We want a camera quadcopter for our own range: a first drone for children of about ten and for parents who'll fly it in the living room and, on calm dry days, in the garden. It needs guards round the propellers and a live 720p picture on a phone. The pilot sets the camera by hand before take-off, anywhere from level to at least 50 degrees down. Plan for 100,000 a year. You know what we are: a plastics moulder with its own presses and toolroom, and benches where people assemble by hand. The toolroom wants moulds that simply open and shut, with side actions only where a part can't do without. The benches have screwdrivers, glue and hand presses, and no welding gear. Motors and electronics come from outside.

It has to go in our carton fully assembled, so no more than 330 x 330 mm in plan and 125 mm high. I'd like 140 g ready to fly. It should hover for 8 minutes on a charge, and still climb and steer when the battery is half empty. The battery must come out without a tool, so that a second one can fly while the first charges.

These things hit walls. If it drifts into a flat wall, the guards must touch and the blades must not. It'll also fall a metre onto a wooden floor; pieces may pop off but shouldn't crack. Propellers are what people break most, so one small screwdriver should change one, and nobody should be able to fit one that pushes air the wrong way.

## Design

The mass decides nearly everything here, so I start with it. At 140 g each rotor lifts 35 g. I add up what the aircraft must contain: body shells with door, tray and lenses 50 g, motors 21, motor carriers 6, rotors 13, guards and skids 19, camera with bracket 17, boards and screws 12, battery 21. That is 159 g, nearly a seventh over. I keep 140 g as the target but size the drives for 159 g, or 40 g a rotor at hover.

**Eight minutes from one small cell**

The simplest drive puts a small propeller straight on a coreless motor. For the same thrust, ideal power goes as one over diameter, so a 65 mm propeller needs twice the power of a 130 mm one, and the flight would be about half as long. The carton has room for 130 mm. With the shafts on a 138 mm square, the tip circles of neighbours pass 8 mm apart.

An 8.5 x 20 mm motor can't turn that propeller directly. Hover asks 5.0 mN m at 4,800 rpm. At 17,000 rpm/V the motor gives 9.55 / 17,000 = 0.56 mN m per ampere, so it would need 8.9 A, while its stall current at 3.7 V is 3.7 / 0.47 = 7.9 A. It needs a reduction. With 9 teeth on the pinion and 63 on the wheel, 7:1, the motor supplies 5.0 / 7 / 0.9 = 0.79 mN m, about 1.6 A with its idle current. On a full cell I expect 62 g a rotor at 6,000 rpm for 7.8 mN m. Four of them lift 248 g, 1.6 times the weight, and about 1.4 times at half charge. The drive is rated at 5.5 mN m and 8 mN m peak at the rotor, just above both needs.

Hover draws about 5.6 A in all. An 850 mAh cell for 8 minutes gives up 750 mAh, which leaves a small reserve. A larger cell would fly longer but add to a mass that is already over. The controller holds each motor to 2.6 A, because its plug is good for 3 A. The whole aircraft then draws at most 10.8 A, inside the 15 A battery plug and the 20 A protection board.

**The drive as one unit**

Module 0.35 puts the centres at 0.35 x 72 / 2 = 12.6 mm. Moulding the motor seat and shaft bearings into the body shell would save a piece, but the mesh would then depend on two thin ABS shells meeting well. I make a separate carrier in 30% glass-filled nylon, which holds both axes in one moulding and moves little with heat and damp. Its motor seat is 0.08 mm tight and slit down one side, so a thumb can push the can home.

The wheel is acetal, which runs dry against the brass pinion. Tooth force at full throttle is 7.8 / 11.0 = 0.71 N; a rotor blocked at 2.6 A brings at most 2.6 x 0.56 x 7 / 11.0 = 0.93 N. The wheel overhangs the lower bearing, which therefore sees about 1 N at full throttle. Two oiled bronze bushes, 14.1 mm apart, carry a 1.5 mm stainless shaft. At 1 N over 1.5 x 2 mm and 0.47 m/s the bush works at 0.16 MPa m/s, which is light duty for oiled bronze.

The shaft's upper end is reduced to 1.3 mm, so that its knurl passes the bushes. An acetal adapter is pressed on there. Clockwise adapters are hexagons of 3.8 mm and the others squares of 3.5 mm, so a propeller of the wrong hand jams before it seats, unless it can be forced. One 1.4 mm screw holds each propeller. The propellers are polypropylene, which bends in a knock where a stiffer plastic would chip.

Each winding loses about 1.6² x 0.47 = 1.2 W at hover. Propeller wash enters slots in a tower over each motor, runs down the can and leaves through the pod's floor and gills under the arm.

**Keeping the blades off the wall**

Full rings would be the safest guards. My rail section is about 8 mm² of polypropylene, and closing four 100 degree arcs into circles adds some 1,450 mm of it, or 10 g. Rings 162 mm across would also push the shafts from 138 to at least 162 mm apart, on longer and heavier arms. Arcs alone would stop a flat wall, but leave about 120 mm open between neighbours, where a chair leg or a child's hand could reach a blade. So each guard is an arc on three struts with a straight run of 64 mm at either end. The eight runs add about 4 g. One run of each guard ends in a bead and the other in a split socket, and neighbours are pressed together there. The rail's outside lies 81 mm from the shaft, which makes the aircraft 2 x (69 + 81) = 300 mm wide. The blades reach 134 mm from the centre and the rail 150 mm, so a wall stops 16 mm short of them. The rails stand level with the blades' outer ends, to within 2 mm, so that a hand from the side meets the rail first; 6 mm lower, the blades would turn mostly above them. The struts pass more than 6 mm under the blades.

**Two shells and what they trap**

The body is an X in two ABS shells with 0.9 mm walls, split on a level seam 80 mm above the floor. The alternative, a central box with four plugged-in arms, needs a stiff joint at every root. Two shells give closed arms from two straight-opening moulds. They clamp the carriers by their ears, and every screw that joins the shells goes in from below.

A tray across the middle carries the flight board above and locates the battery below. The battery goes up through a hatch in the belly, behind a door with moulded hinge pins and a 1.4 mm spring latch. Its plug is joined outside the body and pushed into a channel beside the cell. In each arm the motor's and light's leads share one fork, which keeps them off the seam.

The skids are polypropylene loops on split snap pegs, which can let go before they break. They hold the tilt axis 40 mm above the floor. With the camera 60 degrees down, the barrel's rim hangs 23 x sin 60° + 13.2 x cos 60° = 26.5 mm below that axis, so 13.5 mm is left.

**A camera set by hand**

A servo would add grams, wires and a control channel for an angle that is set before take-off. I use a dry O-ring squeezed from 1.5 to 1.2 mm at the pivot. I expect about 55 N mm from it, so a finger at the barrel's rim, 23 mm out, needs about 2.4 N. A lug between two ribs ends the travel. The bracket and the pivot hub are the pieces that justify side actions: the bracket's drum, and the groove that keys the hub into the camera, lie across the mould's opening.

**Assembly and service**

Each drive is built aside: bushes, wheel and shaft, adapter, motor. Lenses, light boards and the camera's socket are glued into the lower shell. The door, tray, switch and flight board follow, then the four drives and their plugs. The upper shell closes over the adapters and is screwed from below. Bracket, camera, skids, guards and propellers go on outside. To change a motor, the camera and bracket, propellers and guards come off first, then the upper shell; with its plug pulled and its leads freed from the glue in the fork, the drive lifts out whole.

**Against the brief**

- Plan size 330 mm: met, 300 mm over the guards.
- Height 125 mm: met, 113 mm to the propeller hubs.
- Mass 140 g: missed, about 159 g by my sum, before wires. The walls are thin already and a smaller battery would shorten the flight, and the stiffer guards asked for below add some 4 g, so I ask the buyer: will 163 g plus wires do?
- Hover for 8 minutes: 8 minutes estimated, which take 750 of the 850 mAh; to be tested.
- Climb and steer at half charge: 1.4 times the weight estimated; to be tested, since it rests on motor constants I haven't measured.
- Camera 50 degrees down: met, 60 degrees between stops.
- Live 720p picture: the bought camera board has a 720p sensor and Wi-Fi; the picture on a phone in flight is to be tested.
- Battery without a tool: met, since a finger on the latch's tab clears its 0.8 mm barb and the plug parts by hand outside the body; the latch's strain over hundreds of battery changes has still to be worked out.
- Flat wall: met by position, with 16 mm in hand; how far a guard bends in a fast hit is to be tested. The straight runs between the guards are soft: I estimate that 1 N halfway along bends them about 12 mm, so a chair leg or a child's hand may still push one toward a blade. The runs must be stiffened before release, with larger beads and sockets to suit: at twice their 2.2 mm thickness the same push would bend them about 1.5 mm, for some 4 g more. The stiffer runs are to be tested too, and whether the beads stay in their sockets; a test finger must show what still gets past the rails.
- One screwdriver for a propeller: met, with one screw each.
- No wrong propeller: to be tested against force. The hexagon's tip is 0.17 mm a side too big for the square socket, and the square's tip 0.18 mm too big for the hexagonal one; at full depth both are more than 0.3 mm too big. The square owes this to its sharp corners of 0.2 mm radius: with 0.5 mm its tip would be only 0.07 mm too big. Either one jams, but a determined child may push hard.
- One metre fall: missed until the camera's bracket can let go, and then to be tested. It brings 0.159 x 9.81 x 1 = 1.6 J. The camera bracket is the weak spot: I estimate that its 3.4 x 11 mm arm yields at 23 to 32 N on the camera, depending on the direction, and a fall straight onto the camera can exceed that. A snap that lets go at about 15 N from any side, a third below my estimate for the arm, must replace the bracket's two screws. Its hooks have still to be worked out, and tried for that force and for their hold under the finger that tilts the camera.
- Straight-opening moulds: met, apart from the side actions on bracket and hub.
- 100,000 a year: not shown. At 35 mouldings an aircraft that is 3.5 million a year; cavities, press hours and bench minutes must be worked out.
- Hand assembly without welding: met if boards, switch and leads are bought ready soldered; all other joins are screws, presses, snaps and glue.

The motor's temperature in its tower is also untested. I'd measure it first, on a hot day at full throttle.

The model below still has the screwed bracket. I won't release it until the snap has taken the screws' place and the guards' straight runs are stiffer; the mass waits only for the buyer's answer.

design.py (build123d, millimetres) builds the pieces and their assembly, and ends with product, the parts list, where each made piece names the folder of its shop programs. Its other words: bodies: what moves as one, the first standing still; joins: how the copies of a body hold; joints: a tree, each at 0 in the pose drawn; after: joints that move first; holds_by: the pair that keeps a setting, or hand, or load; stops: copies that meet at the end of a range; couples: gears, screws, belts and cables; cables: drawn only; order: each copy with the way it comes from, and how far; show: about six seconds of the product at work; limbs: a latch, tab or flap that bends as part of its piece; yearly: how many are made in a year; spec: the ratings, loads, sizes and flows of such a product; aside: pushed off its place meanwhile; drives: what moves each axis; balances: it walks, flies, swims or balances. Part 1 of 2:

FILE: design.py
import math
from functools import cache

from build123d import *


# Layout. Heights count from the shell seam; along an arm, s runs outward and t across.
SEAM = 80  # above the floor
ROTOR_XY = 69
ARM = ROTOR_XY * math.sqrt(2)
ARM_ANGLES = (225, 315, 45, 135)  # front left, front right, rear right, rear left
WALL = 0.9
DRAFT, EDGE = 2, 0.6
FINE_DRAFT = 0.6  # bosses, ribs and bores
PLAY, GLUE_GAP, LEAD_IN = 0.2, 0.1, 0.3  # across a slip fit and across a glued seat; chamfer of a pilot

# Body skin: one rib at each station of an arm, from its ridge (or keel) down to the seam
POD_R, POD_TOP, POD_DEPTH = 16, 7.5, 13
STATIONS = (0, 30, 55, 76, 87, ARM)
RIDGE = (17.3, 15.6, 11.3, 7.8, POD_TOP, POD_TOP)
KEEL = (19.5, 19.9, 16, 12, POD_DEPTH, POD_DEPTH)
RIDGE_FULLNESS = (0.7, 0.66, 0.58, 0.68, 0.8, 0.8)  # 0.55 is an ellipse, 1 nearly square
TAIL_FULLNESS = (0.56, 0.54, *RIDGE_FULLNESS[2:])  # the back falls away toward the tail
KEEL_FULLNESS = (0.72, 0.92, 0.8, 0.78, 0.88, 0.92)
NOSE, WAIST = 40, 34
TAIL = 50
NECK = ((77, 12), (87, 13.5), (ARM, POD_R))  # seam line as (s, t)
NOSE_FLANK = ((NOSE / math.sqrt(2),) * 2, (43, 18.5), (60, 13.8), *NECK)
WAIST_FLANK = ((WAIST / math.sqrt(2),) * 2, (39, 16), (58, 13), *NECK)
TAIL_FLANK = ((TAIL / math.sqrt(2),) * 2, (47.5, 24.5), (62, 16), *NECK)

# Belly: the battery hump, whose front is the chin over the camera
BELLY = -21
BELLY_FLOOR = BELLY + WALL
HUMP_BOTTOM = (43, -38.8, TAIL - 2)  # width, front, rear
HUMP_TOP, HUMP_TOP_Z = (51, -39.5, TAIL - 1.5), -2
CHIN_R, HUMP_CORNER, HUMP_EDGE = 18, 8, 2.2
SHOE_S, SHOE_LENGTH, SHOE_D, SHOE_BOTTOM = 56, 8.7, 6.8, -24.5  # skid sockets
SHOE_CORE_S, SHOE_CORE, SHOE_TOP = 48.3, 7, -14.4

# Gear stage, 7 : 1
MODULE, PINION_TEETH, GEAR_TEETH, SHIFT, BACKLASH = 0.35, 9, 63, 0.4, 0.05
CENTRES = MODULE * (PINION_TEETH + GEAR_TEETH) / 2
PINION_TIP_D, GEAR_TIP_D = 4.04, 22.55  # long teeth on the wheel keep the contact ratio over 1 with the centres 0.16 too wide
MOTOR_D, MOTOR_LENGTH, MOTOR_SHAFT_D, MOTOR_SHAFT_OUT, MOTOR_Z = 8.5, 20, 1, 4.5, -4.5  # 8520 coreless can
MOTOR_LIMIT = 2.6  # amperes
PINION_Z, PINION_WIDTH = -9, 3.6
GEAR_Z, GEAR_WIDTH, GEAR_WEB, GEAR_RIM_D, GEAR_HUB_D = -8.3, 2, 0.9, 19, 3.8
GEAR_HOLES, GEAR_HOLE_D, GEAR_HOLE_R = 5, 4.6, 5.9
SHAFT_D, SHAFT_LENGTH, SHAFT_Z, SHAFT_POINT = 1.5, 30, -9.3, 0.2
STUB_D, STUB_LENGTH, STUB_CONE = 1.3, 4.5, 0.3  # the shaft's upper end is reduced, so that its knurl passes the bushes
KNURL_LENGTH, KNURL_RISE = 3.5, 0.08  # the crests' rise on the diameter
HUB_TIGHT, BORE_FLOOR = 0.02, 0.9  # gear and adapter are pressed on until the shaft meets the floors of their bores
BUSH_D, BUSH_BORE, BUSH_LENGTH, BUSH_PROUD = 4.6, 1.53, 2, 0.2  # each bush is shut in between its shoulder and a hub
BUSH_Z = (-3.2, 10.9)
END_PLAY = 0.25  # at each end; it takes up the scatter of shaft, floors and carrier
GEAR_HUB_TOP = BUSH_Z[0] - END_PLAY
ADAPTER_Z = BUSH_Z[1] + BUSH_LENGTH + END_PLAY
ADAPTER_COLLAR_D, KEY_LENGTH = 5.6, 13
HEX_FLATS, SQUARE_FLATS, SQUARE_CORNER = 3.8, 3.5, 0.2  # hexagon on clockwise rotors, square on the others: neither takes the wrong propeller

# Drive carrier and what holds it
DECK = 1
CARRIER_WALL, SHAFT_TUBE_D, MOTOR_TUBE_TOP, MOTOR_GRIP, MOTOR_WINDOW = 0.9, 6.2, 5.5, 3.4, 4.4
EAR_S, EAR_T, EAR_D, SPIGOT_D = -12.5, 9.2, 5, 3.1
MOTOR_TIGHT, BUSH_TIGHT, MOTOR_RIB, MOTOR_RIB_GAP = 0.08, 0.05, 3.6, 0.4  # damp and heat take 0.03 of the motor's fit
MOTOR_LEAD_D, LIGHT_LEAD_D, CELL_LEAD_D = 0.8, 0.6, 1.8  # the cell's leads are 20 AWG silicone wire
LEAD_SLOT = 2 * MOTOR_LEAD_D - 0.1  # pinches a motor's two leads
SEAT_SLIT, SLIT_DRAFT = LEAD_SLOT - 0.25, 3  # the motor's seat is slit: a thumb pushes the can in, which springs the slit open by 0.25
FORK_S, FORK_WIDE, FORK_SEAT, FORK_TOP = 43, 4.4, -6, -2  # keeps each arm's leads off its post and the seam

# Tower over the motor, and its bridge to the shaft
TOWER_S, TOWER_D, TOWER_TOP, TOWER_EDGE = -13.2, 12, 18.3, 1.6
BRIDGE_D, BRIDGE_TOP, BRIDGE_CHAMFER = 10.4, 12.4, 1
TOWER_SLOT, TOWER_SLOT_ANGLE, TOWER_SLOT_SILL = 1.8, 135, 9.5  # two run down the tower's inner side
TOWER_SLOT_R, ROOF_SLOT_R = (1.9, 8), (1.7, 4.3)  # and two more lie in its roof

# Screws for plastics and their bosses
SCREW_D, SCREW_CLEAR, SCREW_PILOT, HEAD_ROOM = 1.7, 1.9, 1.35, 3.6
POST_D, BOSS_D = 5.2, 3.8
CENTRE_POST_S, CENTRE_POST_TOP = 35, 7
SHORT_SCREW, LONG_SCREW, EAR_PILOT_DEPTH, CENTRE_PILOT_DEPTH = 7, 10, 5.3, 6  # each has 2 d of full thread in the plastic
LUG_D, LUG_BOTTOM, LUG_TOP, LUG_SEAT = 5.6, -8.5, 2, -3.2  # at the tip of each pod
SCREW_SEATS = ((ARM + EAR_S, EAR_T, -DECK - 1.2), (ARM + POD_R, 0, LUG_SEAT), (CENTRE_POST_S, 0, CENTRE_POST_TOP - 2))  # s, t, z
TAB_DEPTH, TAB_RISE = 1.2, 2.4  # guide and locate the upper shell
RAMP = (0.7, 1.6)  # lead-in of tabs, stops and hooks: across, along

# Propeller: sections as (radius, leading y, leading z, trailing y, trailing z, thickness), z from the hub's top
PROP_Z, HUB_D, HUB_HEIGHT, HUB_FLOOR = 14, 6.8, 19, 1.2
PROP_SCREW_CLEAR, PROP_SCREW_PILOT, PROP_HEAD_ROOM = 1.6, 1.1, 3.1
BLADE_ROOT = ((1.8, 2.3, -1.5, -2.3, -2.7, 3), (6, 3.6, -0.9, -3.9, -3.9, 2.4), (11, 4.2, -0.6, -6.3, -5.5, 1.6), (16.5, 4.5, -0.5, -10, -7.9, 1.2), (22, 4.7, -0.5, -14.4, -10.8, 1.05))
BLADE_OUTER = (BLADE_ROOT[-1], (34, 4.9, -0.5, -11.9, -8.5, 0.95), (46, 5.1, -0.5, -9.4, -6.2, 0.9), (58, 5.2, -0.5, -6.9, -3.9, 0.85))
BLADE_TIP = (BLADE_OUTER[-1], (61.5, 5, -0.6, -6.1, -3.3, 0.85), (63.7, 3.8, -0.9, -5.2, -2.9, 0.85), (65, 1.4, -1.4, -3.4, -2.4, 0.8))
BLADE_EDGE, BLADE_CAMBER = 0.55, 0.05

# Guard: struts as (radius, height), rail and saddle
STRUT_ANGLE, STRUT_WIDE, STRUT_ROOT_HIGH, STRUT_END_HIGH = 50, 2.4, 3.8, 3.6
STRUT = ((13.2, 5.6), (22, 5.9), (31, 6.9), (39, 8.7), (47, 11.5), (55, 15.2), (62, 19.3), (69, 24.1))
RAIL_R, RAIL_Z, RAIL_ARCH, RAIL_THICK, RAIL_HIGH, RAIL_CORNER = 79.9, 30.4, 0.3, 2.2, 4.6, 5
CORNER_Z = (28, 29.3, 30.1)
LINK, LINK_R, LINK_START, LINK_Z, LINK_EDGE = (2.2, 3.6), 78, 5.2, 29.7, 0.8  # straight runs from corner to corner, halved between neighbours
BEAD_D, BEAD_SOCKET_D = 3.6, 6  # join the halves
SADDLE_ANGLE, SADDLE_INNER_R, SADDLE_THICK, SADDLE_GAP = 58, 9, 1.1, 0.1
GUARD_BOSS_D, GUARD_BOSS_TOP, GUSSET_R = 4.6, 8.8, 18.4
GUARD_PEG_D, GUARD_PEG_R, GUARD_PEG_ANGLE, GUARD_PEG_END = 2, 11, 42, 4

# Skid: half of its centre line as (y, height above the floor); it bows out to SKID_X
SKID_TOP = SEAM + SHOE_BOTTOM
SKID_XY = SHOE_S / math.sqrt(2)
SKID_LINE = ((SKID_XY, SKID_TOP), (42, 44), (45.5, 28), (48, 13), (48.2, 6.5), (46, 3.2), (41, 2.6), (30, 2.6), (15, 2.6))
SKID_X, SKID_SECTION, SKID_ROOT = 44.4, (4.4, 3), (6.2, 4.6)
SKID_FOOT_Y, SKID_FOOT = 45, (3.4, 7, 3.6)
SKID_PEG, SKID_SLIT, SKID_BARB = (5, 4), (1.7, 7.2), (2, 0.55, 2.4)  # split snap peg that a firm pull frees; barb as width, reach, length

# Camera: its own z is the line of sight, and its origin lies on the tilt axis
TILT_Y, TILT_Z, TILT_RANGE = -29.5, -40, 60
BOX, BOX_CORNER, BOX_FRONT = 33, 4, 12.5
BOX_BACK, BOX_BACK_ROUND = 13.5, 10
BARREL_D, BARREL_ROOT_D, BARREL_FRONT = 26.4, 29, 23
BEZEL_D, BEZEL_LENGTH, DISH_D, DISH_DEPTH, LENS_D = 21.2, 3, 11.6, 3.6, 9.4
BUTTON_D, BUTTON_PROUD, BUTTON_GROOVE = 5.5, 1.2, 1
HUB_RING_D, HUB_RING_X, DRUM_D, DRUM_X = 27.6, -23.2, 25.2, -28.6
HUB_NECK, HUB_GROOVE, HUB_FLANGE, HUB_FLANGE_THICK, DRUM_WALL = 7, 1.1, 10, 1.3, 1
PIVOT_D, PIVOT_BOSS_D, PIVOT_X, PIVOT_RECESS_D, PIVOT_PILOT = 5, 7, -23.6, 8.8, 1.75
ORING_CORD, ORING_FITTED, WASHER, WASHER_D, WASHER_BORE = 1.5, 1.2, 0.8, 8, 2.7  # O-ring 5 x 1.5, squeezed 20% and fitted dry: it holds about 55 N mm
STOP_R, STOP_ANGLE, STOP_THICK, STOP_OVERLAP = 9.5, 60, 1.2, 3
HUB_SEAT = BOX / 2 + 0.1
SPIGOT_X = PIVOT_X - DRUM_WALL - ORING_FITTED
CAMERA_POST, CAMERA_LEAD_AT, CAMERA_LEAD_HOLE, CAMERA_SCREW_SEAT = 11.5, (10.5, 1), 3, -1.2
CAMERA_SCREWS, CAMERA_DOWELS = ([(i * CAMERA_POST, i * hand * CAMERA_POST) for i in (-1, 1)] for hand in (1, -1))
WIFI_BOARD, LENS_HOLDER = (28, 28, 0.8), (11, 11, 7)  # the sensor sits on the board, which two dowels clock
CAMERA_VENTS, CAMERA_VENT, CAMERA_VENT_PITCH, CAMERA_VENTS_X = 5, (1.6, 7), 3.6, -2
LENS_FRONT = BARREL_FRONT - DISH_DEPTH
BRACKET_X, BRACKET_Y, BRACKET_THICK, BRACKET_WIDE, BRACKET_FOOT = -4, -10.1, 2.2, 26, 6.2  # upright and foot
CRANK_THICK, CRANK_HIGH, CRANK_BEND, CRANK_END = 3.4, 11, 3.5, -2  # from the drum round the back of the camera
DRUM_RIBS, DRUM_RIB_HIGH = 4, 2.1
BRACKET_SCREWS, BRACKET_BOSS_TOP = ((-12, -13.6), (4, -13.6)), -15.5
BELLY_SOCKET_AT, BELLY_COLLAR = (11.5, -15.7), 2.8  # the camera plugs in from outside
GROMMET_LIP, GROMMET_BORE = 0.6, 1.4

# Battery bay and door
CELL, CELL_X, CELL_Y = (25, 43, 10), 4.1, 17.3  # 102540 pouch at its longest, with its protection board and tape
CELL_PLAY, CELL_PAD, CELL_PAD_FITTED = 0.6, (12, 26, 1.6), 1.1  # play on each side; the pad is squeezed 31% and lets the pouch swell
CELL_FRONT_STOP, CELL_REAR_STOP = (CELL_Y + way * (CELL[1] / 2 + CELL_PLAY) for way in (-1, 1))
BAY_X, BAY_FRONT, DOOR_END, DOOR_GAP = 18.6, -11, 41, 0.2
HINGE_Y, HINGE_Z, HINGE_PIN_D, HINGE_EAR = -4.5, -19, 1.8, 1.2
HATCH_FRONT, HINGE_PIN_END = HINGE_Y - (HINGE_Z - BELLY), BAY_X + 1.3
LATCH_WIDE, LATCH_THICK, LATCH_GAP, LATCH_TOP, LATCH_TAB, BARB = 10, 1.4, 2.3, -9.4, 1.5, 0.8
LATCH_LEAN, LATCH_PRESS, BARB_RISE, BARB_LAND, BARB_RAMP = 1, 7, 0.25, 1, 3.4  # the barb's seat follows its swing about the latch's root
LATCH_END, LATCH_ROOT = DOOR_END + LATCH_GAP + LATCH_THICK, LATCH_TOP - LATCH_THICK - 0.3
# The battery plug is mated outside on its long pigtail, then pushed between two ribs in the open channel beside the cell, which the door closes
CELL_SOCKET = (7, 4, 9)
CHANNEL_X, CELL_SOCKET_Y, CELL_SOCKET_Z, CELL_POLE_PITCH = -13.5, 30.5, -17.8, 3
CLIP_LONG, CLIP_TIGHT, PINCH_Y, PINCH_HIGH = 5, 0.04, -7, 3  # the pinch takes the pigtail's pull off its solder pads
CELL_LEAD_BEND, LOOP_Y, LOOP_NOTCH_Y = 3 * CELL_LEAD_D, 36, 29  # the pigtail loops up behind its socket, through a notch in the tray's corner

# Tray, flight board and switch
TRAY_Z, TRAY_REAR, STANDOFF = BELLY_FLOOR + CELL_PAD_FITTED + CELL[2], TAIL - 3.5, 2.6
TRAY_RAIL, TRAY_TAIL, TRAY_FRONT, EYE_HIGH = 4, 22, -9, 2
TRAY_WINDOWS = ((22, 18, 6), (21, 17, 28.5))  # over the cell: width, length, y
TAIL_RIB_X, TAIL_TAB_Y, TAIL_TAB = 8.6, TAIL - 6, (1.2, 1.8, 1.5)
CELL_STOP, CELL_STOP_X, SIDE_STOP_Y, DOOR_STOP_X, SWITCH_BED_X = (4, 1.2, 6), 7, 7, 7.8, 2.4
BOARD, BOARD_HOLE, BOARD_HOLE_D, BOARD_CORNER = (47, 44, 0.8), (BAY_X + 2.4, 11), 2, 2
BOARD_Z = TRAY_Z + WALL + STANDOFF
POWER_SOCKET, SIGNAL_SOCKET, PLUG_HEAD = (7.5, 3.8, 6), (4.25, 3.2, 4.2), 1.6  # JST EH 2.5 and Molex PicoBlade 1.25, two poles
POWER_PITCH, SIGNAL_PITCH = 2.5, 1.25
SOCKET_Y, MOTOR_SOCKET_X, LIGHT_SOCKET_X, CELL_PADS_Y, CELL_PADS_PITCH = 18, 14.5, 7, -13.5, 3
AERIAL_AT, AERIAL_D, AERIAL_LENGTH, AERIAL_RISE, AERIAL_HOLE = (-17.4, -3.6), 0.8, 31, 14, 0.6  # a quarter wave at 2.4 GHz
SWITCH, SWITCH_Y, SWITCH_Z, KNOB, SWITCH_TRAVEL = (8.6, 3.6, 3.6), TAIL - 3.2, -1.4, (1.5, 4, 1.5), 2  # SS12D00 slide switch
SWITCH_PITCH = 2.5  # three pins; the middle one is the common
KNOB_SLOT = KNOB[0] + SWITCH_TRAVEL + 1
HOOK_X, HOOK_DEEP, HOOK_END = 3.4, 4.5, -3.4  # two ribs of the upper shell reach down behind the switch

# Arm lights and vents
LENS_S, LENS_SIZE, LENS_SEAT, LENS_WALL, LENS_BOTTOM, LENS_SLOPE = 70.5, (16, 6.6), -9.5, 1.1, -13.6, 9
LIGHT_BOARD, LIGHT_PEG_X, LIGHT_PEG_D, LIGHT_PAD = (21.5, 7, 0.8), 8.7, 1.4, (-4.8, 1)
LIGHT_HOLE, LIGHT_CORNER = 1.5, 1
# The propeller's wash enters each tower, runs down the can, and leaves by the pod's floor and the gills under the arm
SPOKES, SPOKE_WIDE, GRILLE_R = 6, 1.3, (2.5, 10.4)
OUTLETS, OUTLET, OUTLET_S, OUTLET_PITCH = 3, (5, 1.8), -14.3, 3.2
GILLS, GILL, GILL_S, GILL_T, GILL_PITCH, GILL_ANGLE = 3, (4.6, 1.6), 53, 7.2, 3.8, 60


def on_arm(angle, s=ARM, t=0, z=0):
    return Rot(0, 0, angle) * Pos(s, t, z)


def tan(degrees):
    return math.tan(math.radians(degrees))


def rates(values):
    """Slopes of a fair curve through evenly spaced values, which never overshoots them."""
    steps = [b - a for a, b in zip(values, values[1:])]
    return [steps[0], *(2 * a * b / (a + b) if a * b > 0 else 0 for a, b in zip(steps, steps[1:])), steps[-1]]


def ribs(flank, side, inset):
    """The four control points of each rib of a flank, above (side 1) or below (-1) the seam, inset from the outside."""
    heights, fullness = (RIDGE, TAIL_FULLNESS if flank == TAIL_FLANK else RIDGE_FULLNESS) if side > 0 else (KEEL, KEEL_FULLNESS)
    slopes = [0, *(dh / ds for dh, ds in zip(rates(heights)[1:], rates(STATIONS)[1:]))]
    runs = [Vector(1, -1), *(Vector(ds, dt) for ds, dt in list(zip(*(rates(v) for v in zip(*flank))))[1:-1]), Vector(1, 0)]
    result = []
    for s, high, full, slope, edge, run in zip(STATIONS, heights, fullness, slopes, flank, runs):
        inward = Vector(run.Y, -run.X).normalized()
        high -= inset * math.hypot(1, slope)
        foot = Vector(edge) + inward * inset
        reach = (foot - Vector(s, 0)) * full
        crown = Vector(s, 0, side * high)
        shoulder = crown + reach + Vector(0, 0, side * slope * reach.X)
        cheek = foot + inward * (full * high * tan(DRAFT)) + Vector(0, 0, side * full * high)
        result.append((crown, shoulder, cheek, foot))
    return result


def flank_faces(flank, side, inset):
    """A fair surface through the ribs, square to the mirror plane at its root and tangent to the pod at its end."""
    net = ribs(flank, side, inset)
    lines = [[Vector(v) for v in zip(*(rates(c) for c in zip(*line)))] for line in zip(*net)]
    ways = [list(way) for way in zip(*lines)]
    root, across = net[0], Vector(1, -1).normalized()
    skew = ways[0][0].X / math.sqrt(2) / (3 * (root[1] - root[0]).length)
    ways[0] = [across * way.dot(across) + (root[min(k + 1, 3)] - root[k]) * (skew * (3 - k)) for k, way in enumerate(ways[0])]
    ways[0][0] = Vector(STATIONS[1], 0, 0)
    ways[-1] = [Vector(way.X, 0, 0) for way in ways[-1]]
    return [Face.make_bezier_surface([list(a), [p + w / 3 for p, w in zip(a, u)], [p - w / 3 for p, w in zip(b, v)], list(b)])
            for a, b, u, v in zip(net, net[1:], ways, ways[1:])]


@cache
def skin(side, inset=0.0):
    """The X-shaped body above or below the seam, as one solid."""
    pod_axis = Axis((ARM, 0, 0), (0, 0, -1))
    pod_end = Face.revolve(Edge.make_bezier(*ribs(WAIST_FLANK, side, inset)[-1]), 180, pod_axis)
    flanks = ((NOSE_FLANK, WAIST_FLANK), (WAIST_FLANK, NOSE_FLANK), (TAIL_FLANK, WAIST_FLANK), (WAIST_FLANK, TAIL_FLANK))
    faces = []
    for angle, (left, right) in zip(ARM_ANGLES, flanks):
        arm = [pod_end, *flank_faces(left, side, inset), *(f.mirror(Plane.XZ) for f in flank_faces(right, side, inset))]
        faces += [f.rotate(Axis.Z, angle) for f in arm]
    rim = [e for e in Shell(faces).edges() if abs(e.position_at(0.5).Z) < 1e-6]
    return Solid(Shell([*faces, Face(Wire(rim))])).fix()


def cone(d, z0, z1, draft=FINE_DRAFT, mode=Mode.ADD):
    """A round feature, d across at z0, that narrows toward z1 by its draft."""
    r0, r1 = d / 2, d / 2 - abs(z1 - z0) * tan(draft)
    plane = Plane((0, 0, z0), z_dir=(0, 0, z1 - z0))
    add(Solid.make_cone(r0, r1, abs(z1 - z0), plane) if draft else Solid.make_cylinder(r0, abs(z1 - z0), plane), mode=mode)


def outline(width, length, radius=0.0, at=(0, 0, 0)):
    """A rounded rectangle; with a radius of half its width, a slot."""
    with BuildSketch(mode=Mode.PRIVATE) as sketch:
        if 2 * radius >= min(width, length) - 1e-6:
            SlotOverall(max(width, length), min(width, length), rotation=90 * (length > width))
        elif radius:
            RectangleRounded(width, length, radius)
        else:
            Rectangle(width, length)
    return sketch.sketch_local.face().translate(at)


def block(width, length, z0, z1, radius=0.0, draft=FINE_DRAFT, mode=Mode.ADD):
    """A rib, pad or pocket, width x length at z0, that narrows toward z1 by its draft."""
    face = (Plane((0, 0, z0), x_dir=(1, 0, 0), z_dir=(0, 0, z1 - z0)) * outline(width, length, radius))
    way = Vector(0, 0, z1 - z0)
    add(Solid.extrude_taper(face, way, draft) if draft else Solid.extrude(face, way), mode=mode)


def ramped(width, thick, z0, z1):
    """A tab, stop or hook from its root at z0 to its tip at z1. Its +y face lies at y = 0 and leans back at the tip as a lead-in."""
    knee = z1 - math.copysign(RAMP[1], z1 - z0)
    sections = []
    for z, back in ((z0, 0), (knee, 0), (z1, RAMP[0])):
        draft = 2 * (z - knee) / math.copysign(1, z0 - z1) * tan(FINE_DRAFT)
        sections.append(outline(width + draft, thick + draft - back, 0, (0, -(thick + back) / 2, z)).outer_wire())
    add(Solid.make_loft(sections, ruled=True))


def four(x, y):
    return [(i * x, j * y) for i in (-1, 1) for j in (-1, 1)]


def arms(s=ARM, t=0):
    """The same place on all four arms; with t, on both sides of each."""
    return Locations(*(on_arm(angle, s, side * t) for angle in ARM_ANGLES for side in ((-1, 1) if t else (1,))))


def pod_polar(radius, angle):
    return ARM + radius * math.cos(math.radians(angle)), radius * math.sin(math.radians(angle))


@cache
def tower(inset=0.0):
    """The motor's tower with its bridge to the shaft, about the rotor axis."""
    with BuildPart() as part:
        with Locations((TOWER_S, 0)):
            cone(TOWER_D - 2 * inset, TOWER_TOP - inset, 4 - inset, -DRAFT)
        fillet(part.edges().group_by(Axis.Z)[-1], TOWER_EDGE - inset)
        with BuildPart() as bridge:
            with Locations((TOWER_S / 2, 0)):
                block(BRIDGE_D - TOWER_S - 2 * inset + 0.8, BRIDGE_D - 2 * inset + 0.8, 4.5 - inset, BRIDGE_TOP - inset, BRIDGE_D, 2 * DRAFT)
            chamfer(bridge.edges().group_by(Axis.Z)[-1], BRIDGE_CHAMFER - 0.6 * inset)
    return part.part


@cache
def tower_slots():
    """Where the cooling air enters the four towers."""
    with BuildPart() as part:
        for (inner, outer), angle, sill in ((TOWER_SLOT_R, TOWER_SLOT_ANGLE, TOWER_SLOT_SILL), (ROOF_SLOT_R, 180 - TOWER_SLOT_ANGLE, TOWER_TOP - WALL - 0.3)):
            with arms(ARM + TOWER_S), Locations(Rot(0, 0, angle), Rot(0, 0, -angle)), Locations(((inner + outer) / 2, 0)):
                block(outer - inner, TOWER_SLOT, sill, TOWER_TOP + 1, TOWER_SLOT, -FINE_DRAFT)
    return part.part


@cache
def hump(inset=0.0):
    with BuildPart() as part:
        for (width, front, rear), z in ((HUMP_BOTTOM, BELLY + inset), (HUMP_TOP, HUMP_TOP_Z + inset)):
            with BuildSketch(Plane.XY.offset(z)) as section:
                with Locations((0, (front + rear) / 2)):
                    Rectangle(width - 2 * inset, rear - front - 2 * inset)
                fillet(section.vertices().group_by(Axis.Y)[0], CHIN_R - inset)
                fillet(section.vertices().group_by(Axis.Y)[-1], HUMP_CORNER - inset)
        loft(ruled=True)
        fillet(part.edges().group_by(Axis.Z)[0], HUMP_EDGE - inset)
    return part.part


@cache
def make_upper_shell():
    outside, inside, cap, cap_room, slots = skin(1), skin(1, WALL), tower(), tower(WALL), tower_slots()
    with BuildPart() as hooks:  # take a finger's push on the switch
        with Locations(*((side * HOOK_X, SWITCH_Y - SWITCH[1] / 2 - PLAY / 2) for side in (-1, 1))):
            ramped(WALL, HOOK_DEEP, RIDGE[0], HOOK_END)
    with BuildPart() as hanging:  # what reaches below the seam
        add(hooks.part)
        split(bisect_by=Plane.XY, keep=Keep.BOTTOM)
    with BuildPart() as bosses:
        with arms(ARM + EAR_S, EAR_T):  # clamp the carriers
            cone(BOSS_D, 0, POD_TOP + 2, -FINE_DRAFT)
        with arms(ARM + EAR_S, EAR_T + POST_D / 2):
            block(POST_D / 2, POST_D / 2 + 1, 0, POD_TOP, 0, -FINE_DRAFT)
        with arms(CENTRE_POST_S):
            cone(BOSS_D, CENTRE_POST_TOP, RIDGE[0], -FINE_DRAFT)
        with arms(ARM + POD_R):  # back the guards' sockets
            cone(GUARD_BOSS_D + 2 * WALL + 0.4, 0, POD_TOP, -FINE_DRAFT)
        with arms(ARM - CENTRES + MOTOR_RIB):  # keep the motors from creeping out of mesh
            block(MOTOR_RIB, WALL, MOTOR_Z + MOTOR_LENGTH + MOTOR_RIB_GAP, TOWER_TOP, 0, -FINE_DRAFT)
        with Locations((-HOOK_X, SWITCH_Y), (HOOK_X, SWITCH_Y)):  # hold the switch down
            block(WALL - 0.1, SWITCH[1] + 4, SWITCH_Z + SWITCH[2] / 2 + PLAY, RIDGE[0], 0, -FINE_DRAFT)
        add(hooks.part)
    with BuildPart() as holes:
        with arms(ARM + POD_R):
            cone(GUARD_BOSS_D + 0.2, LUG_TOP, POD_TOP + 2, -DRAFT)
            cone(SCREW_CLEAR, -1, LUG_TOP + 1, 0)
        with arms():  # centres the carrier's shaft tube
            cone(SHAFT_TUBE_D + PLAY, BRIDGE_TOP - 2, BRIDGE_TOP + 1, 0)
            cone(SHAFT_TUBE_D + PLAY + 2 * LEAD_IN + 0.2, BRIDGE_TOP - WALL - 0.1, BRIDGE_TOP, 45)
        with arms(*pod_polar(GUARD_PEG_R, GUARD_PEG_ANGLE)):
            cone(GUARD_PEG_D + PLAY, GUARD_PEG_END, POD_TOP + 1, 0)
        with arms(ARM + EAR_S, EAR_T):
            cone(SCREW_PILOT, 0, EAR_PILOT_DEPTH, 0)
        with arms(CENTRE_POST_S):
            cone(SCREW_PILOT, CENTRE_POST_TOP, CENTRE_POST_TOP + CENTRE_PILOT_DEPTH, 0)
    with BuildPart() as room:
        add([inside, *(place * cap_room for place in arms())])
        add(bosses.part, mode=Mode.SUBTRACT)
    with BuildPart() as towers:
        with arms():
            add(cap)
        with arms(ARM + POD_R):
            cone(LUG_D, 0, LUG_TOP, DRAFT)
    with BuildPart() as shell:
        add([outside, towers.part, hanging.part])
        add([room.part, holes.part, slots], mode=Mode.SUBTRACT)
    return shell.part


def tab_places():
    """Where the tabs stand on the seam, each with its y pointing out of the body."""
    on_body = [Rot(0, 0, angle) * Pos(0, reach) for angle, reach in ((90, WAIST), (180, NOSE), (270, WAIST))]
    return on_body + [on_arm(angle, NECK[0][0]) * Rot(0, 0, turn) * Pos(0, NECK[0][1]) for angle in ARM_ANGLES for turn in (0, 180)]


@cache
def lower_fittings():
    """Posts, ribs and collars on the floor of the lower shell, before its skin trims them."""
    low = BELLY - 1
    with BuildPart() as part:
        with arms(ARM + EAR_S, EAR_T):
            cone(POST_D, -DECK, low, -FINE_DRAFT)
            cone(SPIGOT_D, -DECK, -0.1, DRAFT)
        with arms(ARM + EAR_S, EAR_T + POST_D / 2):
            block(POST_D - 1, POST_D - 1, -DECK - 0.3, -POD_DEPTH, 0, -FINE_DRAFT)
        with arms(ARM + POD_R):
            cone(POST_D, 0, -POD_DEPTH, -FINE_DRAFT)
        with arms(CENTRE_POST_S):
            cone(POST_D, CENTRE_POST_TOP, low, -FINE_DRAFT)
        with arms(FORK_S):  # a drop of glue keeps the leads in it
            block(WALL, FORK_WIDE, FORK_TOP, low, 0, -FINE_DRAFT)
            block(3 * WALL, LEAD_SLOT, FORK_SEAT, FORK_TOP + 1, 0, -2 * DRAFT, Mode.SUBTRACT)
        with arms(SHOE_S):
            cone(SHOE_D + 0.4, SHOE_TOP, -KEEL[1], -FINE_DRAFT)
        with arms(LENS_S):
            block(LENS_SIZE[0] + 2 * WALL, LENS_SIZE[1] + 2 * WALL, LENS_SEAT, -KEEL[0], LENS_SIZE[1], -FINE_DRAFT)
        with Locations(*((side * (BAY_X + WALL / 2 + 0.15), (BAY_FRONT + LATCH_END) / 2) for side in (-1, 1))):
            block(WALL, LATCH_END - BAY_FRONT, TRAY_Z, low, 0, -FINE_DRAFT)
        with Locations(*four(*BOARD_HOLE)):
            cone(BOSS_D, TRAY_Z, low, -FINE_DRAFT)
        with Locations(*BRACKET_SCREWS):
            cone(BOSS_D, BRACKET_BOSS_TOP, low, -FINE_DRAFT)
        with Locations(BELLY_SOCKET_AT):
            block(SIGNAL_SOCKET[0] + 2 * WALL + GLUE_GAP, SIGNAL_SOCKET[1] + 2 * WALL + GLUE_GAP, BELLY + BELLY_COLLAR, low, WALL, -FINE_DRAFT)
        for side in (-1, 1):  # carry and locate the tray's tail under the switch
            with Locations((side * TAIL_RIB_X, TAIL_TAB_Y + TAIL_TAB[1])):
                block(TAIL_TAB[0], 3 * TAIL_TAB[1], TRAY_Z, low, 0, -FINE_DRAFT)
            with Locations((side * TAIL_RIB_X, TAIL_TAB_Y)):
                block(*TAIL_TAB[:2], TRAY_Z, TRAY_Z + TAIL_TAB[2])
        with Locations(*tab_places()):
            with Locations((0, -WALL - 0.15)):
                ramped(WALL, TAB_DEPTH, 0, TAB_RISE)
                block(WALL + 0.1, 2 * TAB_DEPTH + 0.1, 0, -POD_DEPTH, 0, -FINE_DRAFT)
    return part.part


@cache
def lower_openings():
    """Screw recesses, sockets, windows and the hatch of the lower shell"""
    with BuildPart() as grille:
        with BuildSketch(Plane.XY.offset(-POD_DEPTH - 1)) as windows:
            Circle(GRILLE_R[1])
            Circle(GRILLE_R[0], mode=Mode.SUBTRACT)
            with PolarLocations(GRILLE_R[1] / 2, SPOKES):
                Rectangle(GRILLE_R[1] + 1, SPOKE_WIDE, mode=Mode.SUBTRACT)
            fillet(windows.vertices(), 0.4)
        extrude(amount=4)
    with BuildPart() as part:
        for s, t, seat in SCREW_SEATS:
            with arms(s, t):
                cone(HEAD_ROOM, seat, BELLY - 1, -FINE_DRAFT)
                cone(SCREW_CLEAR, seat, seat + 4, 0)
        with Locations(*four(SKID_XY, SKID_XY)):
            block(SKID_PEG[0] + PLAY, SKID_PEG[1] + PLAY, SHOE_BOTTOM, SHOE_TOP + 1, SKID_PEG[0])
        with arms(LENS_S):
            block(*LENS_SIZE, LENS_SEAT + 1, -KEEL[0], LENS_SIZE[1], 0)
        with arms():
            add(grille.part)
        for side in (-1, 1):
            with arms(GILL_S), GridLocations(GILL_PITCH, 1, GILLS, 1), Locations(Pos(0, side * GILL_T) * Rot(0, 0, side * GILL_ANGLE)):
                block(*GILL, -POD_DEPTH + 4, BELLY, GILL[1], 0)
        with arms(ARM + OUTLET_S), GridLocations(1, OUTLET_PITCH, 1, OUTLETS):
            block(*OUTLET, -POD_DEPTH + 4, -POD_DEPTH - 1, OUTLET[1], 0)
        with Locations((0, (HATCH_FRONT + DOOR_END + DOOR_GAP) / 2)):
            block(2 * BAY_X, DOOR_END + DOOR_GAP - HATCH_FRONT, BELLY - 1, BELLY_FLOOR + 0.5, 0, 0)
        with Locations((0, DOOR_END)):  # the latch's notch
            block(LATCH_WIDE + 3 * DOOR_GAP, 2 * (LATCH_END + DOOR_GAP - DOOR_END), BELLY - 1, BELLY_FLOOR + 0.5, 0, 0)
        with Locations((0, HINGE_Y)):  # slots for the door's pins
            block(2 * (BAY_X + 2 * WALL), HINGE_PIN_D + DOOR_GAP, HINGE_Z - HINGE_PIN_D / 2 - DOOR_GAP / 2, TRAY_Z + 1, 0, -FINE_DRAFT)
        with Locations(*four(*BOARD_HOLE)):
            cone(SCREW_PILOT, TRAY_Z, TRAY_Z - 7, 0)
        with Locations(*BRACKET_SCREWS):
            cone(SCREW_PILOT, BELLY - 1, BRACKET_BOSS_TOP + 1, 0)
        with Locations(BELLY_SOCKET_AT):
            block(SIGNAL_SOCKET[0] + GLUE_GAP, SIGNAL_SOCKET[1] + GLUE_GAP, BELLY - 1, BELLY + BELLY_COLLAR + 1, 0, 0)
        with Locations((0, TAIL)):  # the switch's knob
            block(KNOB_SLOT, 4, SWITCH_Z - KNOB[2] / 2 - 0.3, 1, 0, -DRAFT)
    return part.part


@cache
def make_lower_shell():
    outside, inside, belly, belly_room, fittings, openings = skin(-1), skin(-1, WALL), hump(), hump(WALL), lower_fittings(), lower_openings()
    with BuildPart() as shoe_cores:
        with arms(SHOE_CORE_S):
            block(SHOE_CORE, SHOE_D - 2 * WALL, SHOE_BOTTOM + WALL, -POD_DEPTH, SHOE_D, -2 * DRAFT)
    with BuildPart() as shoes_and_lugs:
        with arms(SHOE_S - SHOE_LENGTH / 2):
            block(SHOE_LENGTH + SHOE_D, SHOE_D, SHOE_BOTTOM, -POD_DEPTH + 1, SHOE_D, -2 * DRAFT)
        with arms(ARM + POD_R):
            cone(LUG_D, 0, LUG_BOTTOM, FINE_DRAFT)
    with BuildPart() as standing:  # what rises above the seam
        add(fittings)
        split(bisect_by=Plane.XY)
    with BuildPart() as room:
        add([inside, belly_room, shoe_cores.part])
        add(fittings, mode=Mode.SUBTRACT)
    with BuildPart() as shell:
        add([outside, belly, shoes_and_lugs.part, standing.part])
        add([room.part, openings], mode=Mode.SUBTRACT)
    return shell.part


def blade_section(x, y_lead, z_lead, y_trail, z_trail, thickness):
    """A cambered section with a land at each edge."""
    lead, trail, up = Vector(x, y_lead, HUB_HEIGHT + z_lead), Vector(x, y_trail, HUB_HEIGHT + z_trail), Vector(0, 0, 1)
    crest = lead + (trail - lead) * 0.45 + up * (BLADE_CAMBER * (y_lead - y_trail))
    land, belly = up * (BLADE_EDGE / 2), up * (thickness / 2 * (lead - trail).length / (y_lead - y_trail))
    return Face(Wire([Edge.make_three_point_arc(lead + land, crest + belly, trail + land), Edge.make_line(trail + land, trail - land),
                      Edge.make_three_point_arc(trail - land, crest - belly, lead - land), Edge.make_line(lead - land, lead + land)]))


def hexagon(flats, z0, z1, mode=Mode.ADD):
    face = Face(Wire.make_polygon([Vector(flats / math.sqrt(3), 0, z0).rotate(Axis.Z, 60 * k) for k in range(6)]))
    add(Solid.extrude_taper(face, Vector(0, 0, z1 - z0), FINE_DRAFT), mode=mode)


def drive_key(clockwise, play, z0, z1, mode=Mode.ADD):
    """What carries the torque from an adapter into its propeller"""
    if clockwise:
        hexagon(HEX_FLATS + play, z0, z1, mode)
    else:
        ends = ((SQUARE_FLATS + play, z0), (SQUARE_FLATS + play - 2 * (z1 - z0) * tan(FINE_DRAFT), z1))
        loft([outline(flats, flats, SQUARE_CORNER, (0, 0, z)) for flats, z in ends], ruled=True, mode=mode)


@cache
def propeller(clockwise):
    with BuildPart() as blade:
        for rows in (BLADE_ROOT, BLADE_OUTER, BLADE_TIP):
            loft([blade_section(*row) for row in rows])
    with BuildPart() as prop:
        cone(HUB_D, HUB_HEIGHT - 3.5, 0, 1)
        cone(HUB_D, HUB_HEIGHT - 3.5, HUB_HEIGHT, 0)
        fillet(prop.edges().group_by(Axis.Z)[-1], 1.3)
        with PolarLocations(0, 2):
            add(blade.part)
        cone(PROP_SCREW_CLEAR, KEY_LENGTH, HUB_HEIGHT, 0, Mode.SUBTRACT)
        cone(PROP_HEAD_ROOM, KEY_LENGTH + HUB_FLOOR, HUB_HEIGHT + 1, -1, Mode.SUBTRACT)
        drive_key(clockwise, PLAY / 2, 0, KEY_LENGTH + 0.1, Mode.SUBTRACT)
        if clockwise:
            mirror(about=Plane.XZ, mode=Mode.REPLACE)
    return prop.part


def make_propeller_cw():
    return propeller(True)


def make_propeller_ccw():
    return propeller(False)


def oval(centre, normal, across, wide, high):
    """An elliptic section, wide along across."""
    disc = Face(Wire([Edge.make_circle(0.5)]))
    return Plane(centre, across, normal) * disc.transform_geometry(Matrix([[wide, 0, 0, 0], [0, high, 0, 0], [0, 0, 1, 0]]))


def upright(x, y, z, heading, wide, high):
    way = Vector(1, 0).rotate(Axis.Z, heading)
    return oval((x, y, z), way, Vector(0, 0, 1).cross(way), wide, high)


def pod_shoulder(offset, inner_r, bottom):
    """The section of a pod's shoulder, grown by offset, outside inner_r and above bottom."""
    rib = [Vector(p.Y, p.Z) for p in ribs(WAIST_FLANK, 1, -offset)[-1]]
    with BuildSketch(Plane.XZ, mode=Mode.PRIVATE) as section:
        with BuildLine():
            Bezier(*rib)
            Polyline(rib[-1], (0, 0), rib[0])
        make_face()
        with Locations((inner_r, bottom)):
            Rectangle(POD_R, POD_R, align=Align.MIN, mode=Mode.INTERSECT)
    return section.sketch.face()


def guard_arch(radius, angle):
    """How much higher the guard lies toward its middle strut than at its ends."""
    rail_end = STRUT_ANGLE - math.degrees(math.asin(RAIL_CORNER / (RAIL_R - RAIL_CORNER)))
    return RAIL_ARCH * (min(radius / RAIL_R, 1)) ** 3 * math.cos(math.radians(90 * min(abs(angle) / rail_end, 1))) ** 2


@cache
def make_guard():
    slopes = [dz / dr for dr, dz in zip(*(rates(v) for v in zip(*STRUT)))]
    highs = [STRUT_ROOT_HIGH + (STRUT_END_HIGH - STRUT_ROOT_HIGH) * k / (len(STRUT) - 1) for k in range(len(STRUT))]
    strut = [(r, 0, z, 0, STRUT_WIDE, high * math.hypot(1, slope)) for (r, z), high, slope in zip(STRUT, highs, slopes)]
    corner_x = math.sqrt((RAIL_R - RAIL_CORNER) ** 2 - RAIL_CORNER ** 2)
    rail_end = STRUT_ANGLE - math.degrees(math.atan2(RAIL_CORNER, corner_x))
    corner = [(corner_x + RAIL_CORNER * math.sin(math.radians(30 * k)), RAIL_CORNER * (1 - math.cos(math.radians(30 * k))), z, 30 * k,
               RAIL_THICK, STRUT_END_HIGH + (RAIL_HIGH - STRUT_END_HIGH) * (k + 2) / 4) for k, z in enumerate(CORNER_Z)]
    rail_angles = [rail_end * math.sin(math.radians(11.25 * k)) for k in (-8, -6, *range(-5, 6), 6, 8)]
    rail = [upright(RAIL_R, 0, RAIL_Z + guard_arch(RAIL_R, angle), 90, RAIL_THICK, RAIL_HIGH).rotate(Axis.Z, angle) for angle in rail_angles]
    flare = ((corner_x, 0, CORNER_Z[0], 0, 3, 3.6), (RAIL_R - 2.4, 0, CORNER_Z[1] + 0.1, 0, 4.6, 3.4), (RAIL_R - 0.2, 0, RAIL_Z - 0.1, 0, 8, 3.2))
    saddle, pod = pod_shoulder(SADDLE_GAP + SADDLE_THICK, SADDLE_INNER_R, LUG_TOP + SADDLE_GAP), pod_shoulder(SADDLE_GAP, SADDLE_INNER_R - 1, 1)
    first = [upright(*row).rotate(Axis.Z, -STRUT_ANGLE) for row in strut + corner]
    last = [upright(r, -y, z, 180 - heading, *size).rotate(Axis.Z, STRUT_ANGLE) for r, y, z, heading, *size in strut + corner]
    link_low, link_top = LINK_Z - LINK[1] / 2, LINK_Z + LINK[1] / 2
    with BuildPart() as link:
        Box(LINK[0], ROTOR_XY - LINK_START, LINK[1])
        fillet(link.edges().filter_by(Axis.Y), LINK_EDGE)
    with BuildPart() as guard:
        revolve(saddle.rotate(Axis.Z, -SADDLE_ANGLE), Axis.Z, 2 * SADDLE_ANGLE)
        with PolarLocations(GUSSET_R - 1.8, 3, -STRUT_ANGLE, 3 * STRUT_ANGLE):  # gussets under the struts
            block(3.6, STRUT_WIDE - 0.3, LUG_TOP + 2 * SADDLE_GAP, STRUT[0][1], 0.3, 0)
        loft(first + rail + last[::-1])
        loft([upright(r, y, z + guard_arch(r, 0), *rest) for r, y, z, *rest in (*strut, *flare)])
        revolve(pod.rotate(Axis.Z, -90), Axis.Z, 180, mode=Mode.SUBTRACT)
        with Locations((POD_R, 0)):
            cone(GUARD_BOSS_D, LUG_TOP, GUARD_BOSS_TOP, FINE_DRAFT)
            cone(SCREW_PILOT, LUG_TOP, GUARD_BOSS_TOP - 1, 0, Mode.SUBTRACT)
        with PolarLocations(GUARD_PEG_R, 2, -GUARD_PEG_ANGLE, 4 * GUARD_PEG_ANGLE):
            cone(GUARD_PEG_D, POD_TOP - 0.2, GUARD_PEG_END, FINE_DRAFT)
        for side, end_d in ((-1, BEAD_SOCKET_D), (1, BEAD_D)):  # runs to the two neighbours
            with Locations(Rot(0, 0, 45 * side) * Pos(LINK_R, side * ROTOR_XY)):
                with Locations((0, -side * (ROTOR_XY - LINK_START) / 2, LINK_Z)):
                    add(link.part)
                cone(end_d, link_low, link_top, 0)
        with Locations(Rot(0, 0, -45) * Pos(LINK_R, -ROTOR_XY)):  # the socket is open above and below, so the guards go on in any order
            cone(BEAD_D - CLIP_TIGHT, link_low - 1, link_top + 1, 0, Mode.SUBTRACT)
            cone(BEAD_D + 2 * LEAD_IN, link_low, link_low + 2 * LEAD_IN, 45, Mode.SUBTRACT)
            cone(BEAD_D + 2 * LEAD_IN, link_top, link_top - 2 * LEAD_IN, 45, Mode.SUBTRACT)
            with Locations((0, -BEAD_SOCKET_D / 2)):
                block(LINK[0] + PLAY, BEAD_SOCKET_D, link_low - 1, link_top + 1, 0, 0, Mode.SUBTRACT)
    return guard.part


def skid_bow(z):
    return SKID_X - (SKID_X - SKID_XY) * (min(max(z, 0), SKID_TOP) / SKID_TOP) ** 2.5


@cache
def make_skid():
    points = [*((0, -y, z) for y, z in SKID_LINE), *((0, y, z) for y, z in SKID_LINE[::-1])]
    line = Edge.make_spline(points)
    places = [(line.position_at(k / 48), line.tangent_at(k / 48)) for k in range(2, 47)]
    tops = [oval((SKID_XY, side * SKID_XY, SKID_TOP), (0, 0, side), (1, 0, 0), *SKID_ROOT) for side in (-1, 1)]
    section = lambda z: [low + (root - low) * (z / SKID_TOP) ** 2 for low, root in zip(SKID_SECTION, SKID_ROOT)]
    (barb_wide, barb_reach, barb_long), neck = SKID_BARB, SEAM + SHOE_TOP
    tip, flank = neck + barb_long, SKID_PEG[1] / 2 - (neck - SKID_TOP) * tan(FINE_DRAFT)
    with BuildPart() as peg:
        block(*SKID_PEG, SKID_TOP, tip, SKID_PEG[0])
        with BuildSketch(Plane.YZ):
            Polygon((0, neck), (flank - 0.25, neck), (flank + barb_reach, neck + 0.5), (flank + barb_reach, neck + 0.8), (flank - 0.25, tip), (0, tip), align=None)
            mirror(about=Plane.YZ)
        extrude(amount=barb_wide / 2, both=True)
        block(2 * SKID_PEG[0], SKID_SLIT[0], tip - SKID_SLIT[1], tip, 0, 0, Mode.SUBTRACT)
    with BuildPart() as skid:
        loft([tops[0], *(oval((skid_bow(p.Z), p.Y, p.Z), way, (1, 0, 0), *section(p.Z)) for p, way in places), tops[1]])
        with Locations((SKID_XY, -SKID_XY), (SKID_XY, SKID_XY)):
            add(peg.part)
        with Locations((SKID_X, -SKID_FOOT_Y + 1), (SKID_X, SKID_FOOT_Y - 1)):
            block(*SKID_FOOT[:2], 0, SKID_FOOT[2], SKID_FOOT[0], 0)
    return skid.part


@cache
def camera_front_body(inset=0.0):
    with BuildPart() as part:
        block(BOX - 2 * inset, BOX - 2 * inset, 0, BOX_FRONT - 1.2 * inset, BOX_CORNER - inset, 1)
        if inset < EDGE:
            fillet(part.edges().group_by(Axis.Z)[-1], EDGE - inset)
        flare = math.degrees(math.atan((BARREL_ROOT_D - BARREL_D) / 2 / (BARREL_FRONT - BOX_FRONT)))
        cone(BARREL_D - 2 * inset, BARREL_FRONT - 1.2 * inset, BOX_FRONT - 1.2 * inset - 0.1, -flare)
    return part.part


@cache
def camera_back_body(inset=0.0):
    with BuildPart() as part:
        block(BOX - 2 * inset, BOX - 2 * inset, 0, inset - BOX_BACK, BOX_CORNER - inset, 1)
        with BuildSketch(Plane.YZ):  # clears the belly and the bracket as it tilts
            RectangleRounded(BOX + 0.2 - 2 * inset, 2 * (BOX_BACK - inset), BOX_BACK_ROUND - inset)
        extrude(amount=BOX, both=True, mode=Mode.INTERSECT)
    return part.part


def camera_side_features(side):
    """Half of the button and of the hub's square window; side is 1 for the front, -1 for the back."""
    with BuildPart() as button:
        with Locations(Plane.YZ):
            cone(BUTTON_D, BOX / 2 - WALL / 2, BOX / 2 + BUTTON_PROUD, 0)
        with Locations((BOX / 2 + BUTTON_PROUD, 0)):
            Box(BUTTON_PROUD, BUTTON_GROOVE, 2 * BUTTON_D, mode=Mode.SUBTRACT)
        split(bisect_by=Plane.XY, keep=Keep.TOP if side > 0 else Keep.BOTTOM)
    add(button.part)
    with Locations((-BOX / 2, 0)):
        block(4, HUB_NECK + 0.1, -side, side * (HUB_NECK / 2 + 0.05), 0, FINE_DRAFT, Mode.SUBTRACT)


def make_camera_front():
    outside, inside = camera_front_body(), camera_front_body(WALL)
    with BuildPart() as room:
        add(inside)
        cone(BEZEL_D + 2 * WALL, BARREL_FRONT - BEZEL_LENGTH, BARREL_FRONT, -DRAFT, Mode.SUBTRACT)
        with Locations(*CAMERA_SCREWS):
            cone(BOSS_D, WIFI_BOARD[2], BOX_FRONT, -FINE_DRAFT, Mode.SUBTRACT)
        with Locations(*CAMERA_DOWELS):
            cone(SPIGOT_D - 0.5, WIFI_BOARD[2], BOX_FRONT, -FINE_DRAFT, Mode.SUBTRACT)
    with BuildPart() as front:
        add(outside)
        add(room.part, mode=Mode.SUBTRACT)
        cone(BEZEL_D, BOX_FRONT, BARREL_FRONT + 1, 0, Mode.SUBTRACT)
        with Locations(*CAMERA_SCREWS):
            cone(SCREW_PILOT, 0, BOX_FRONT - 3, 0, Mode.SUBTRACT)
        with Locations(*CAMERA_DOWELS):  # clock the board with its sensor, and locate the back
            cone(SCREW_D, WIFI_BOARD[2], -2, 0)
            cone(SCREW_D, -2, -2 - LEAD_IN, 45)
        camera_side_features(1)
    return front.part


def make_camera_back():
    outside, inside = camera_back_body(), camera_back_body(WALL)
    with BuildPart() as room:
        add(inside)
        with Locations(*CAMERA_SCREWS):
            cone(HEAD_ROOM + 2 * WALL, 0, -BOX_BACK, -FINE_DRAFT, Mode.SUBTRACT)
        with Locations(*CAMERA_DOWELS):
            cone(BOSS_D, 0, -BOX_BACK, -FINE_DRAFT, Mode.SUBTRACT)
    with BuildPart() as back:
        add(outside)
        add(room.part, mode=Mode.SUBTRACT)
        with Locations(*CAMERA_DOWELS):
            cone(SCREW_CLEAR, 0, 5 - BOX_BACK, FINE_DRAFT, Mode.SUBTRACT)
        with Locations(*CAMERA_SCREWS):
            cone(HEAD_ROOM, CAMERA_SCREW_SEAT, -BOX_BACK - 1, -FINE_DRAFT, Mode.SUBTRACT)
            cone(SCREW_CLEAR, CAMERA_SCREW_SEAT, 1, 0, Mode.SUBTRACT)
        with Locations(CAMERA_LEAD_AT):
            cone(CAMERA_LEAD_HOLE, -BOX_BACK - 1, -BOX_BACK + 2, 0, Mode.SUBTRACT)
        with Locations((CAMERA_VENTS_X, 0)), GridLocations(CAMERA_VENT_PITCH, 1, CAMERA_VENTS, 1):  # vents for the Wi-Fi board
            block(*CAMERA_VENT, -BOX_BACK - 1, -BOX_BACK + 2, CAMERA_VENT[0], 0, Mode.SUBTRACT)
        camera_side_features(-1)
    return back.part


def make_lens_bezel():
    bore, rim, dish, face, seat = LENS_D / 2 + PLAY, (BEZEL_D - GLUE_GAP) / 2, DISH_D / 2, BARREL_FRONT - 0.2, BARREL_FRONT - BEZEL_LENGTH
    with BuildPart() as bezel:
        with BuildSketch(Plane.XZ):
            Polygon((bore, LENS_FRONT - 4 + LEAD_IN), (bore + LEAD_IN, LENS_FRONT - 4), (bore + WALL + 0.05, LENS_FRONT - 4), (bore + WALL + 0.1, LENS_FRONT - 1.2), (rim - WALL - 0.05, face - 1.45), (rim - WALL, seat - WALL),
                    (rim + WALL, seat - WALL), (rim + WALL, seat), (rim, seat), (rim, face - 0.3), (rim - 0.3, face), (rim - 0.7, face), (dish, LENS_FRONT),
                    (dish - 0.3, LENS_FRONT + 0.4), (bore, LENS_FRONT + 0.4), align=None)
        revolve(axis=Axis.Z)
    return bezel.part

def make_camera_module():  # lens holder over the sensor, and the barrel
    with BuildPart() as module:
        block(*LENS_HOLDER[:2], WIFI_BOARD[2], WIFI_BOARD[2] + LENS_HOLDER[2], 1, 0)
        cone(LENS_D, WIFI_BOARD[2] + LENS_HOLDER[2], LENS_FRONT, 0)
        cone(DISH_D / 2, LENS_FRONT - 1, LENS_FRONT, 0, Mode.SUBTRACT)
        cone(DISH_D / 2 + 1.2, LENS_FRONT - 1, LENS_FRONT - 0.5, 0, Mode.SUBTRACT)
    return module.part


def make_camera_lens():
    with BuildPart() as lens:
        with BuildSketch(Plane.XZ):
            with BuildLine():
                Polyline((0, LENS_FRONT + 0.7), (0, LENS_FRONT - 1), (DISH_D / 4, LENS_FRONT - 1), (DISH_D / 4, LENS_FRONT))
                TangentArc((0, LENS_FRONT + 0.7), (DISH_D / 4, LENS_FRONT), tangent=(1, 0))
            make_face()
        revolve(axis=Axis.Z)
        cone(DISH_D / 2 + 1.2, LENS_FRONT - 1, LENS_FRONT - 0.5, 0)  # rim under the barrel's lip
    return lens.part


def make_wifi_board():
    with BuildPart() as board:
        block(*WIFI_BOARD[:2], 0, WIFI_BOARD[2], 2, 0)
        block(14, 12, 0, -1.8, 0.5, 0)  # shield can
        with Locations(*CAMERA_SCREWS, *CAMERA_DOWELS):
            cone(SCREW_CLEAR, -1, 2, 0, Mode.SUBTRACT)
    return board.part


def stop_sector(start, x0, x1):
    """A lug of the tilt stop, from x0 to x1 along the tilt axis; start counts from +y toward +z."""
    tip, root = STOP_THICK / 2, STOP_THICK / 2 + abs(x1 - x0) * tan(FINE_DRAFT)
    section = Face(Wire.make_polygon([(x0, STOP_R - root, 0), (x1, STOP_R - tip, 0), (x1, STOP_R + tip, 0), (x0, STOP_R + root, 0)]))
    revolve(section.rotate(Axis.X, start), Axis.X, STOP_ANGLE)


def make_tilt_hub():
    base = -HUB_SEAT - DRUM_WALL
    with BuildPart() as hub:
        with Locations(Plane.YZ):
            cone(HUB_RING_D, HUB_RING_X, -HUB_SEAT, -1)
            cone(HUB_RING_D - 2 * DRUM_WALL, HUB_RING_X, base, 1, Mode.SUBTRACT)
            block(HUB_NECK, HUB_NECK, -HUB_SEAT, -HUB_SEAT + HUB_GROOVE, 0, 0)  # keys into the camera
            block(HUB_FLANGE, HUB_FLANGE, -HUB_SEAT + HUB_GROOVE, -HUB_SEAT + HUB_GROOVE + HUB_FLANGE_THICK, 1)
            cone(PIVOT_BOSS_D, PIVOT_X, base, -FINE_DRAFT)
            cone(PIVOT_D, PIVOT_X, SPIGOT_X, FINE_DRAFT)
            cone(HUB_NECK - 2.6, -HUB_SEAT + HUB_GROOVE + HUB_FLANGE_THICK, base - 1, DRAFT, Mode.SUBTRACT)
            cone(PIVOT_PILOT + 0.1, SPIGOT_X, base, FINE_DRAFT, Mode.SUBTRACT)
        stop_sector(0, base, HUB_RING_X + 1 - STOP_OVERLAP)
    return hub.part


def make_camera_bracket():
    reach, top, outer = BRACKET_Y - TILT_Y, BELLY - TILT_Z, DRUM_X + 0.5
    back, start = reach - BRACKET_THICK / 2 + CRANK_THICK, DRUM_D / 2 - 3.5
    rib, floor = DRUM_D / 2 - DRUM_WALL, DRUM_X + DRUM_WALL
    with BuildSketch() as crank:
        for inset, mode in ((0, Mode.ADD), (CRANK_THICK, Mode.SUBTRACT)):
            with BuildSketch(mode=mode) as plan:
                Polygon((outer + inset, start), (CRANK_END, start), (CRANK_END, back - inset), (outer + inset, back - inset), align=None)
                fillet(plan.vertices().group_by(Axis.X)[0].sort_by(Axis.Y)[-1], CRANK_BEND + CRANK_THICK - inset)
    with BuildPart() as bracket:
        with Locations(Plane.YZ):
            cone(DRUM_D, DRUM_X, HUB_RING_X + 1, 0)
        chamfer(bracket.edges().group_by(Axis.X)[0], 0.4)
        extrude(crank.sketch, CRANK_HIGH / 2, both=True, taper=1)
        loft([outline(BRACKET_WIDE, BRACKET_THICK, 0, (BRACKET_X, reach, 0)), outline(BRACKET_WIDE - 0.4, BRACKET_THICK, 0, (BRACKET_X, reach - 0.25, top))])  # upright
        with Locations((BRACKET_X, reach - BRACKET_FOOT / 2)):  # foot
            block(BRACKET_WIDE - 0.4, BRACKET_FOOT, top, top - BRACKET_THICK, 0, 0)
        fillet(bracket.edges().filter_by(Axis.Z).filter_by_position(Axis.Z, top - BRACKET_THICK, top).group_by(Axis.Y)[0], 2)
        with Locations(*((x, y - TILT_Y) for x, y in BRACKET_SCREWS)):
            cone(SCREW_CLEAR, top - 2 * BRACKET_THICK, top, 0, Mode.SUBTRACT)
        with Locations(Plane.YZ):
            cone(DRUM_D - 2 * DRUM_WALL, HUB_RING_X + 1, floor, 1, Mode.SUBTRACT)
            cone(PIVOT_RECESS_D + 2 * DRUM_WALL, floor, PIVOT_X, 1)
            with PolarLocations(DRUM_D / 4, DRUM_RIBS):
                block(rib, DRUM_WALL, floor, floor + DRUM_RIB_HIGH)
            with Locations((DRUM_D / 4, 0)):  # the crank runs on to the pivot
                block(rib, CRANK_HIGH - 1, floor, floor + DRUM_RIB_HIGH)
            cone(PIVOT_RECESS_D, DRUM_X, PIVOT_X - DRUM_WALL, 1, Mode.SUBTRACT)
            cone(PIVOT_D + PLAY, DRUM_X, HUB_RING_X, 0, Mode.SUBTRACT)
        for start in (-STOP_ANGLE, STOP_ANGLE + TILT_RANGE):
            stop_sector(start, floor, HUB_RING_X + 1)
    return bracket.part
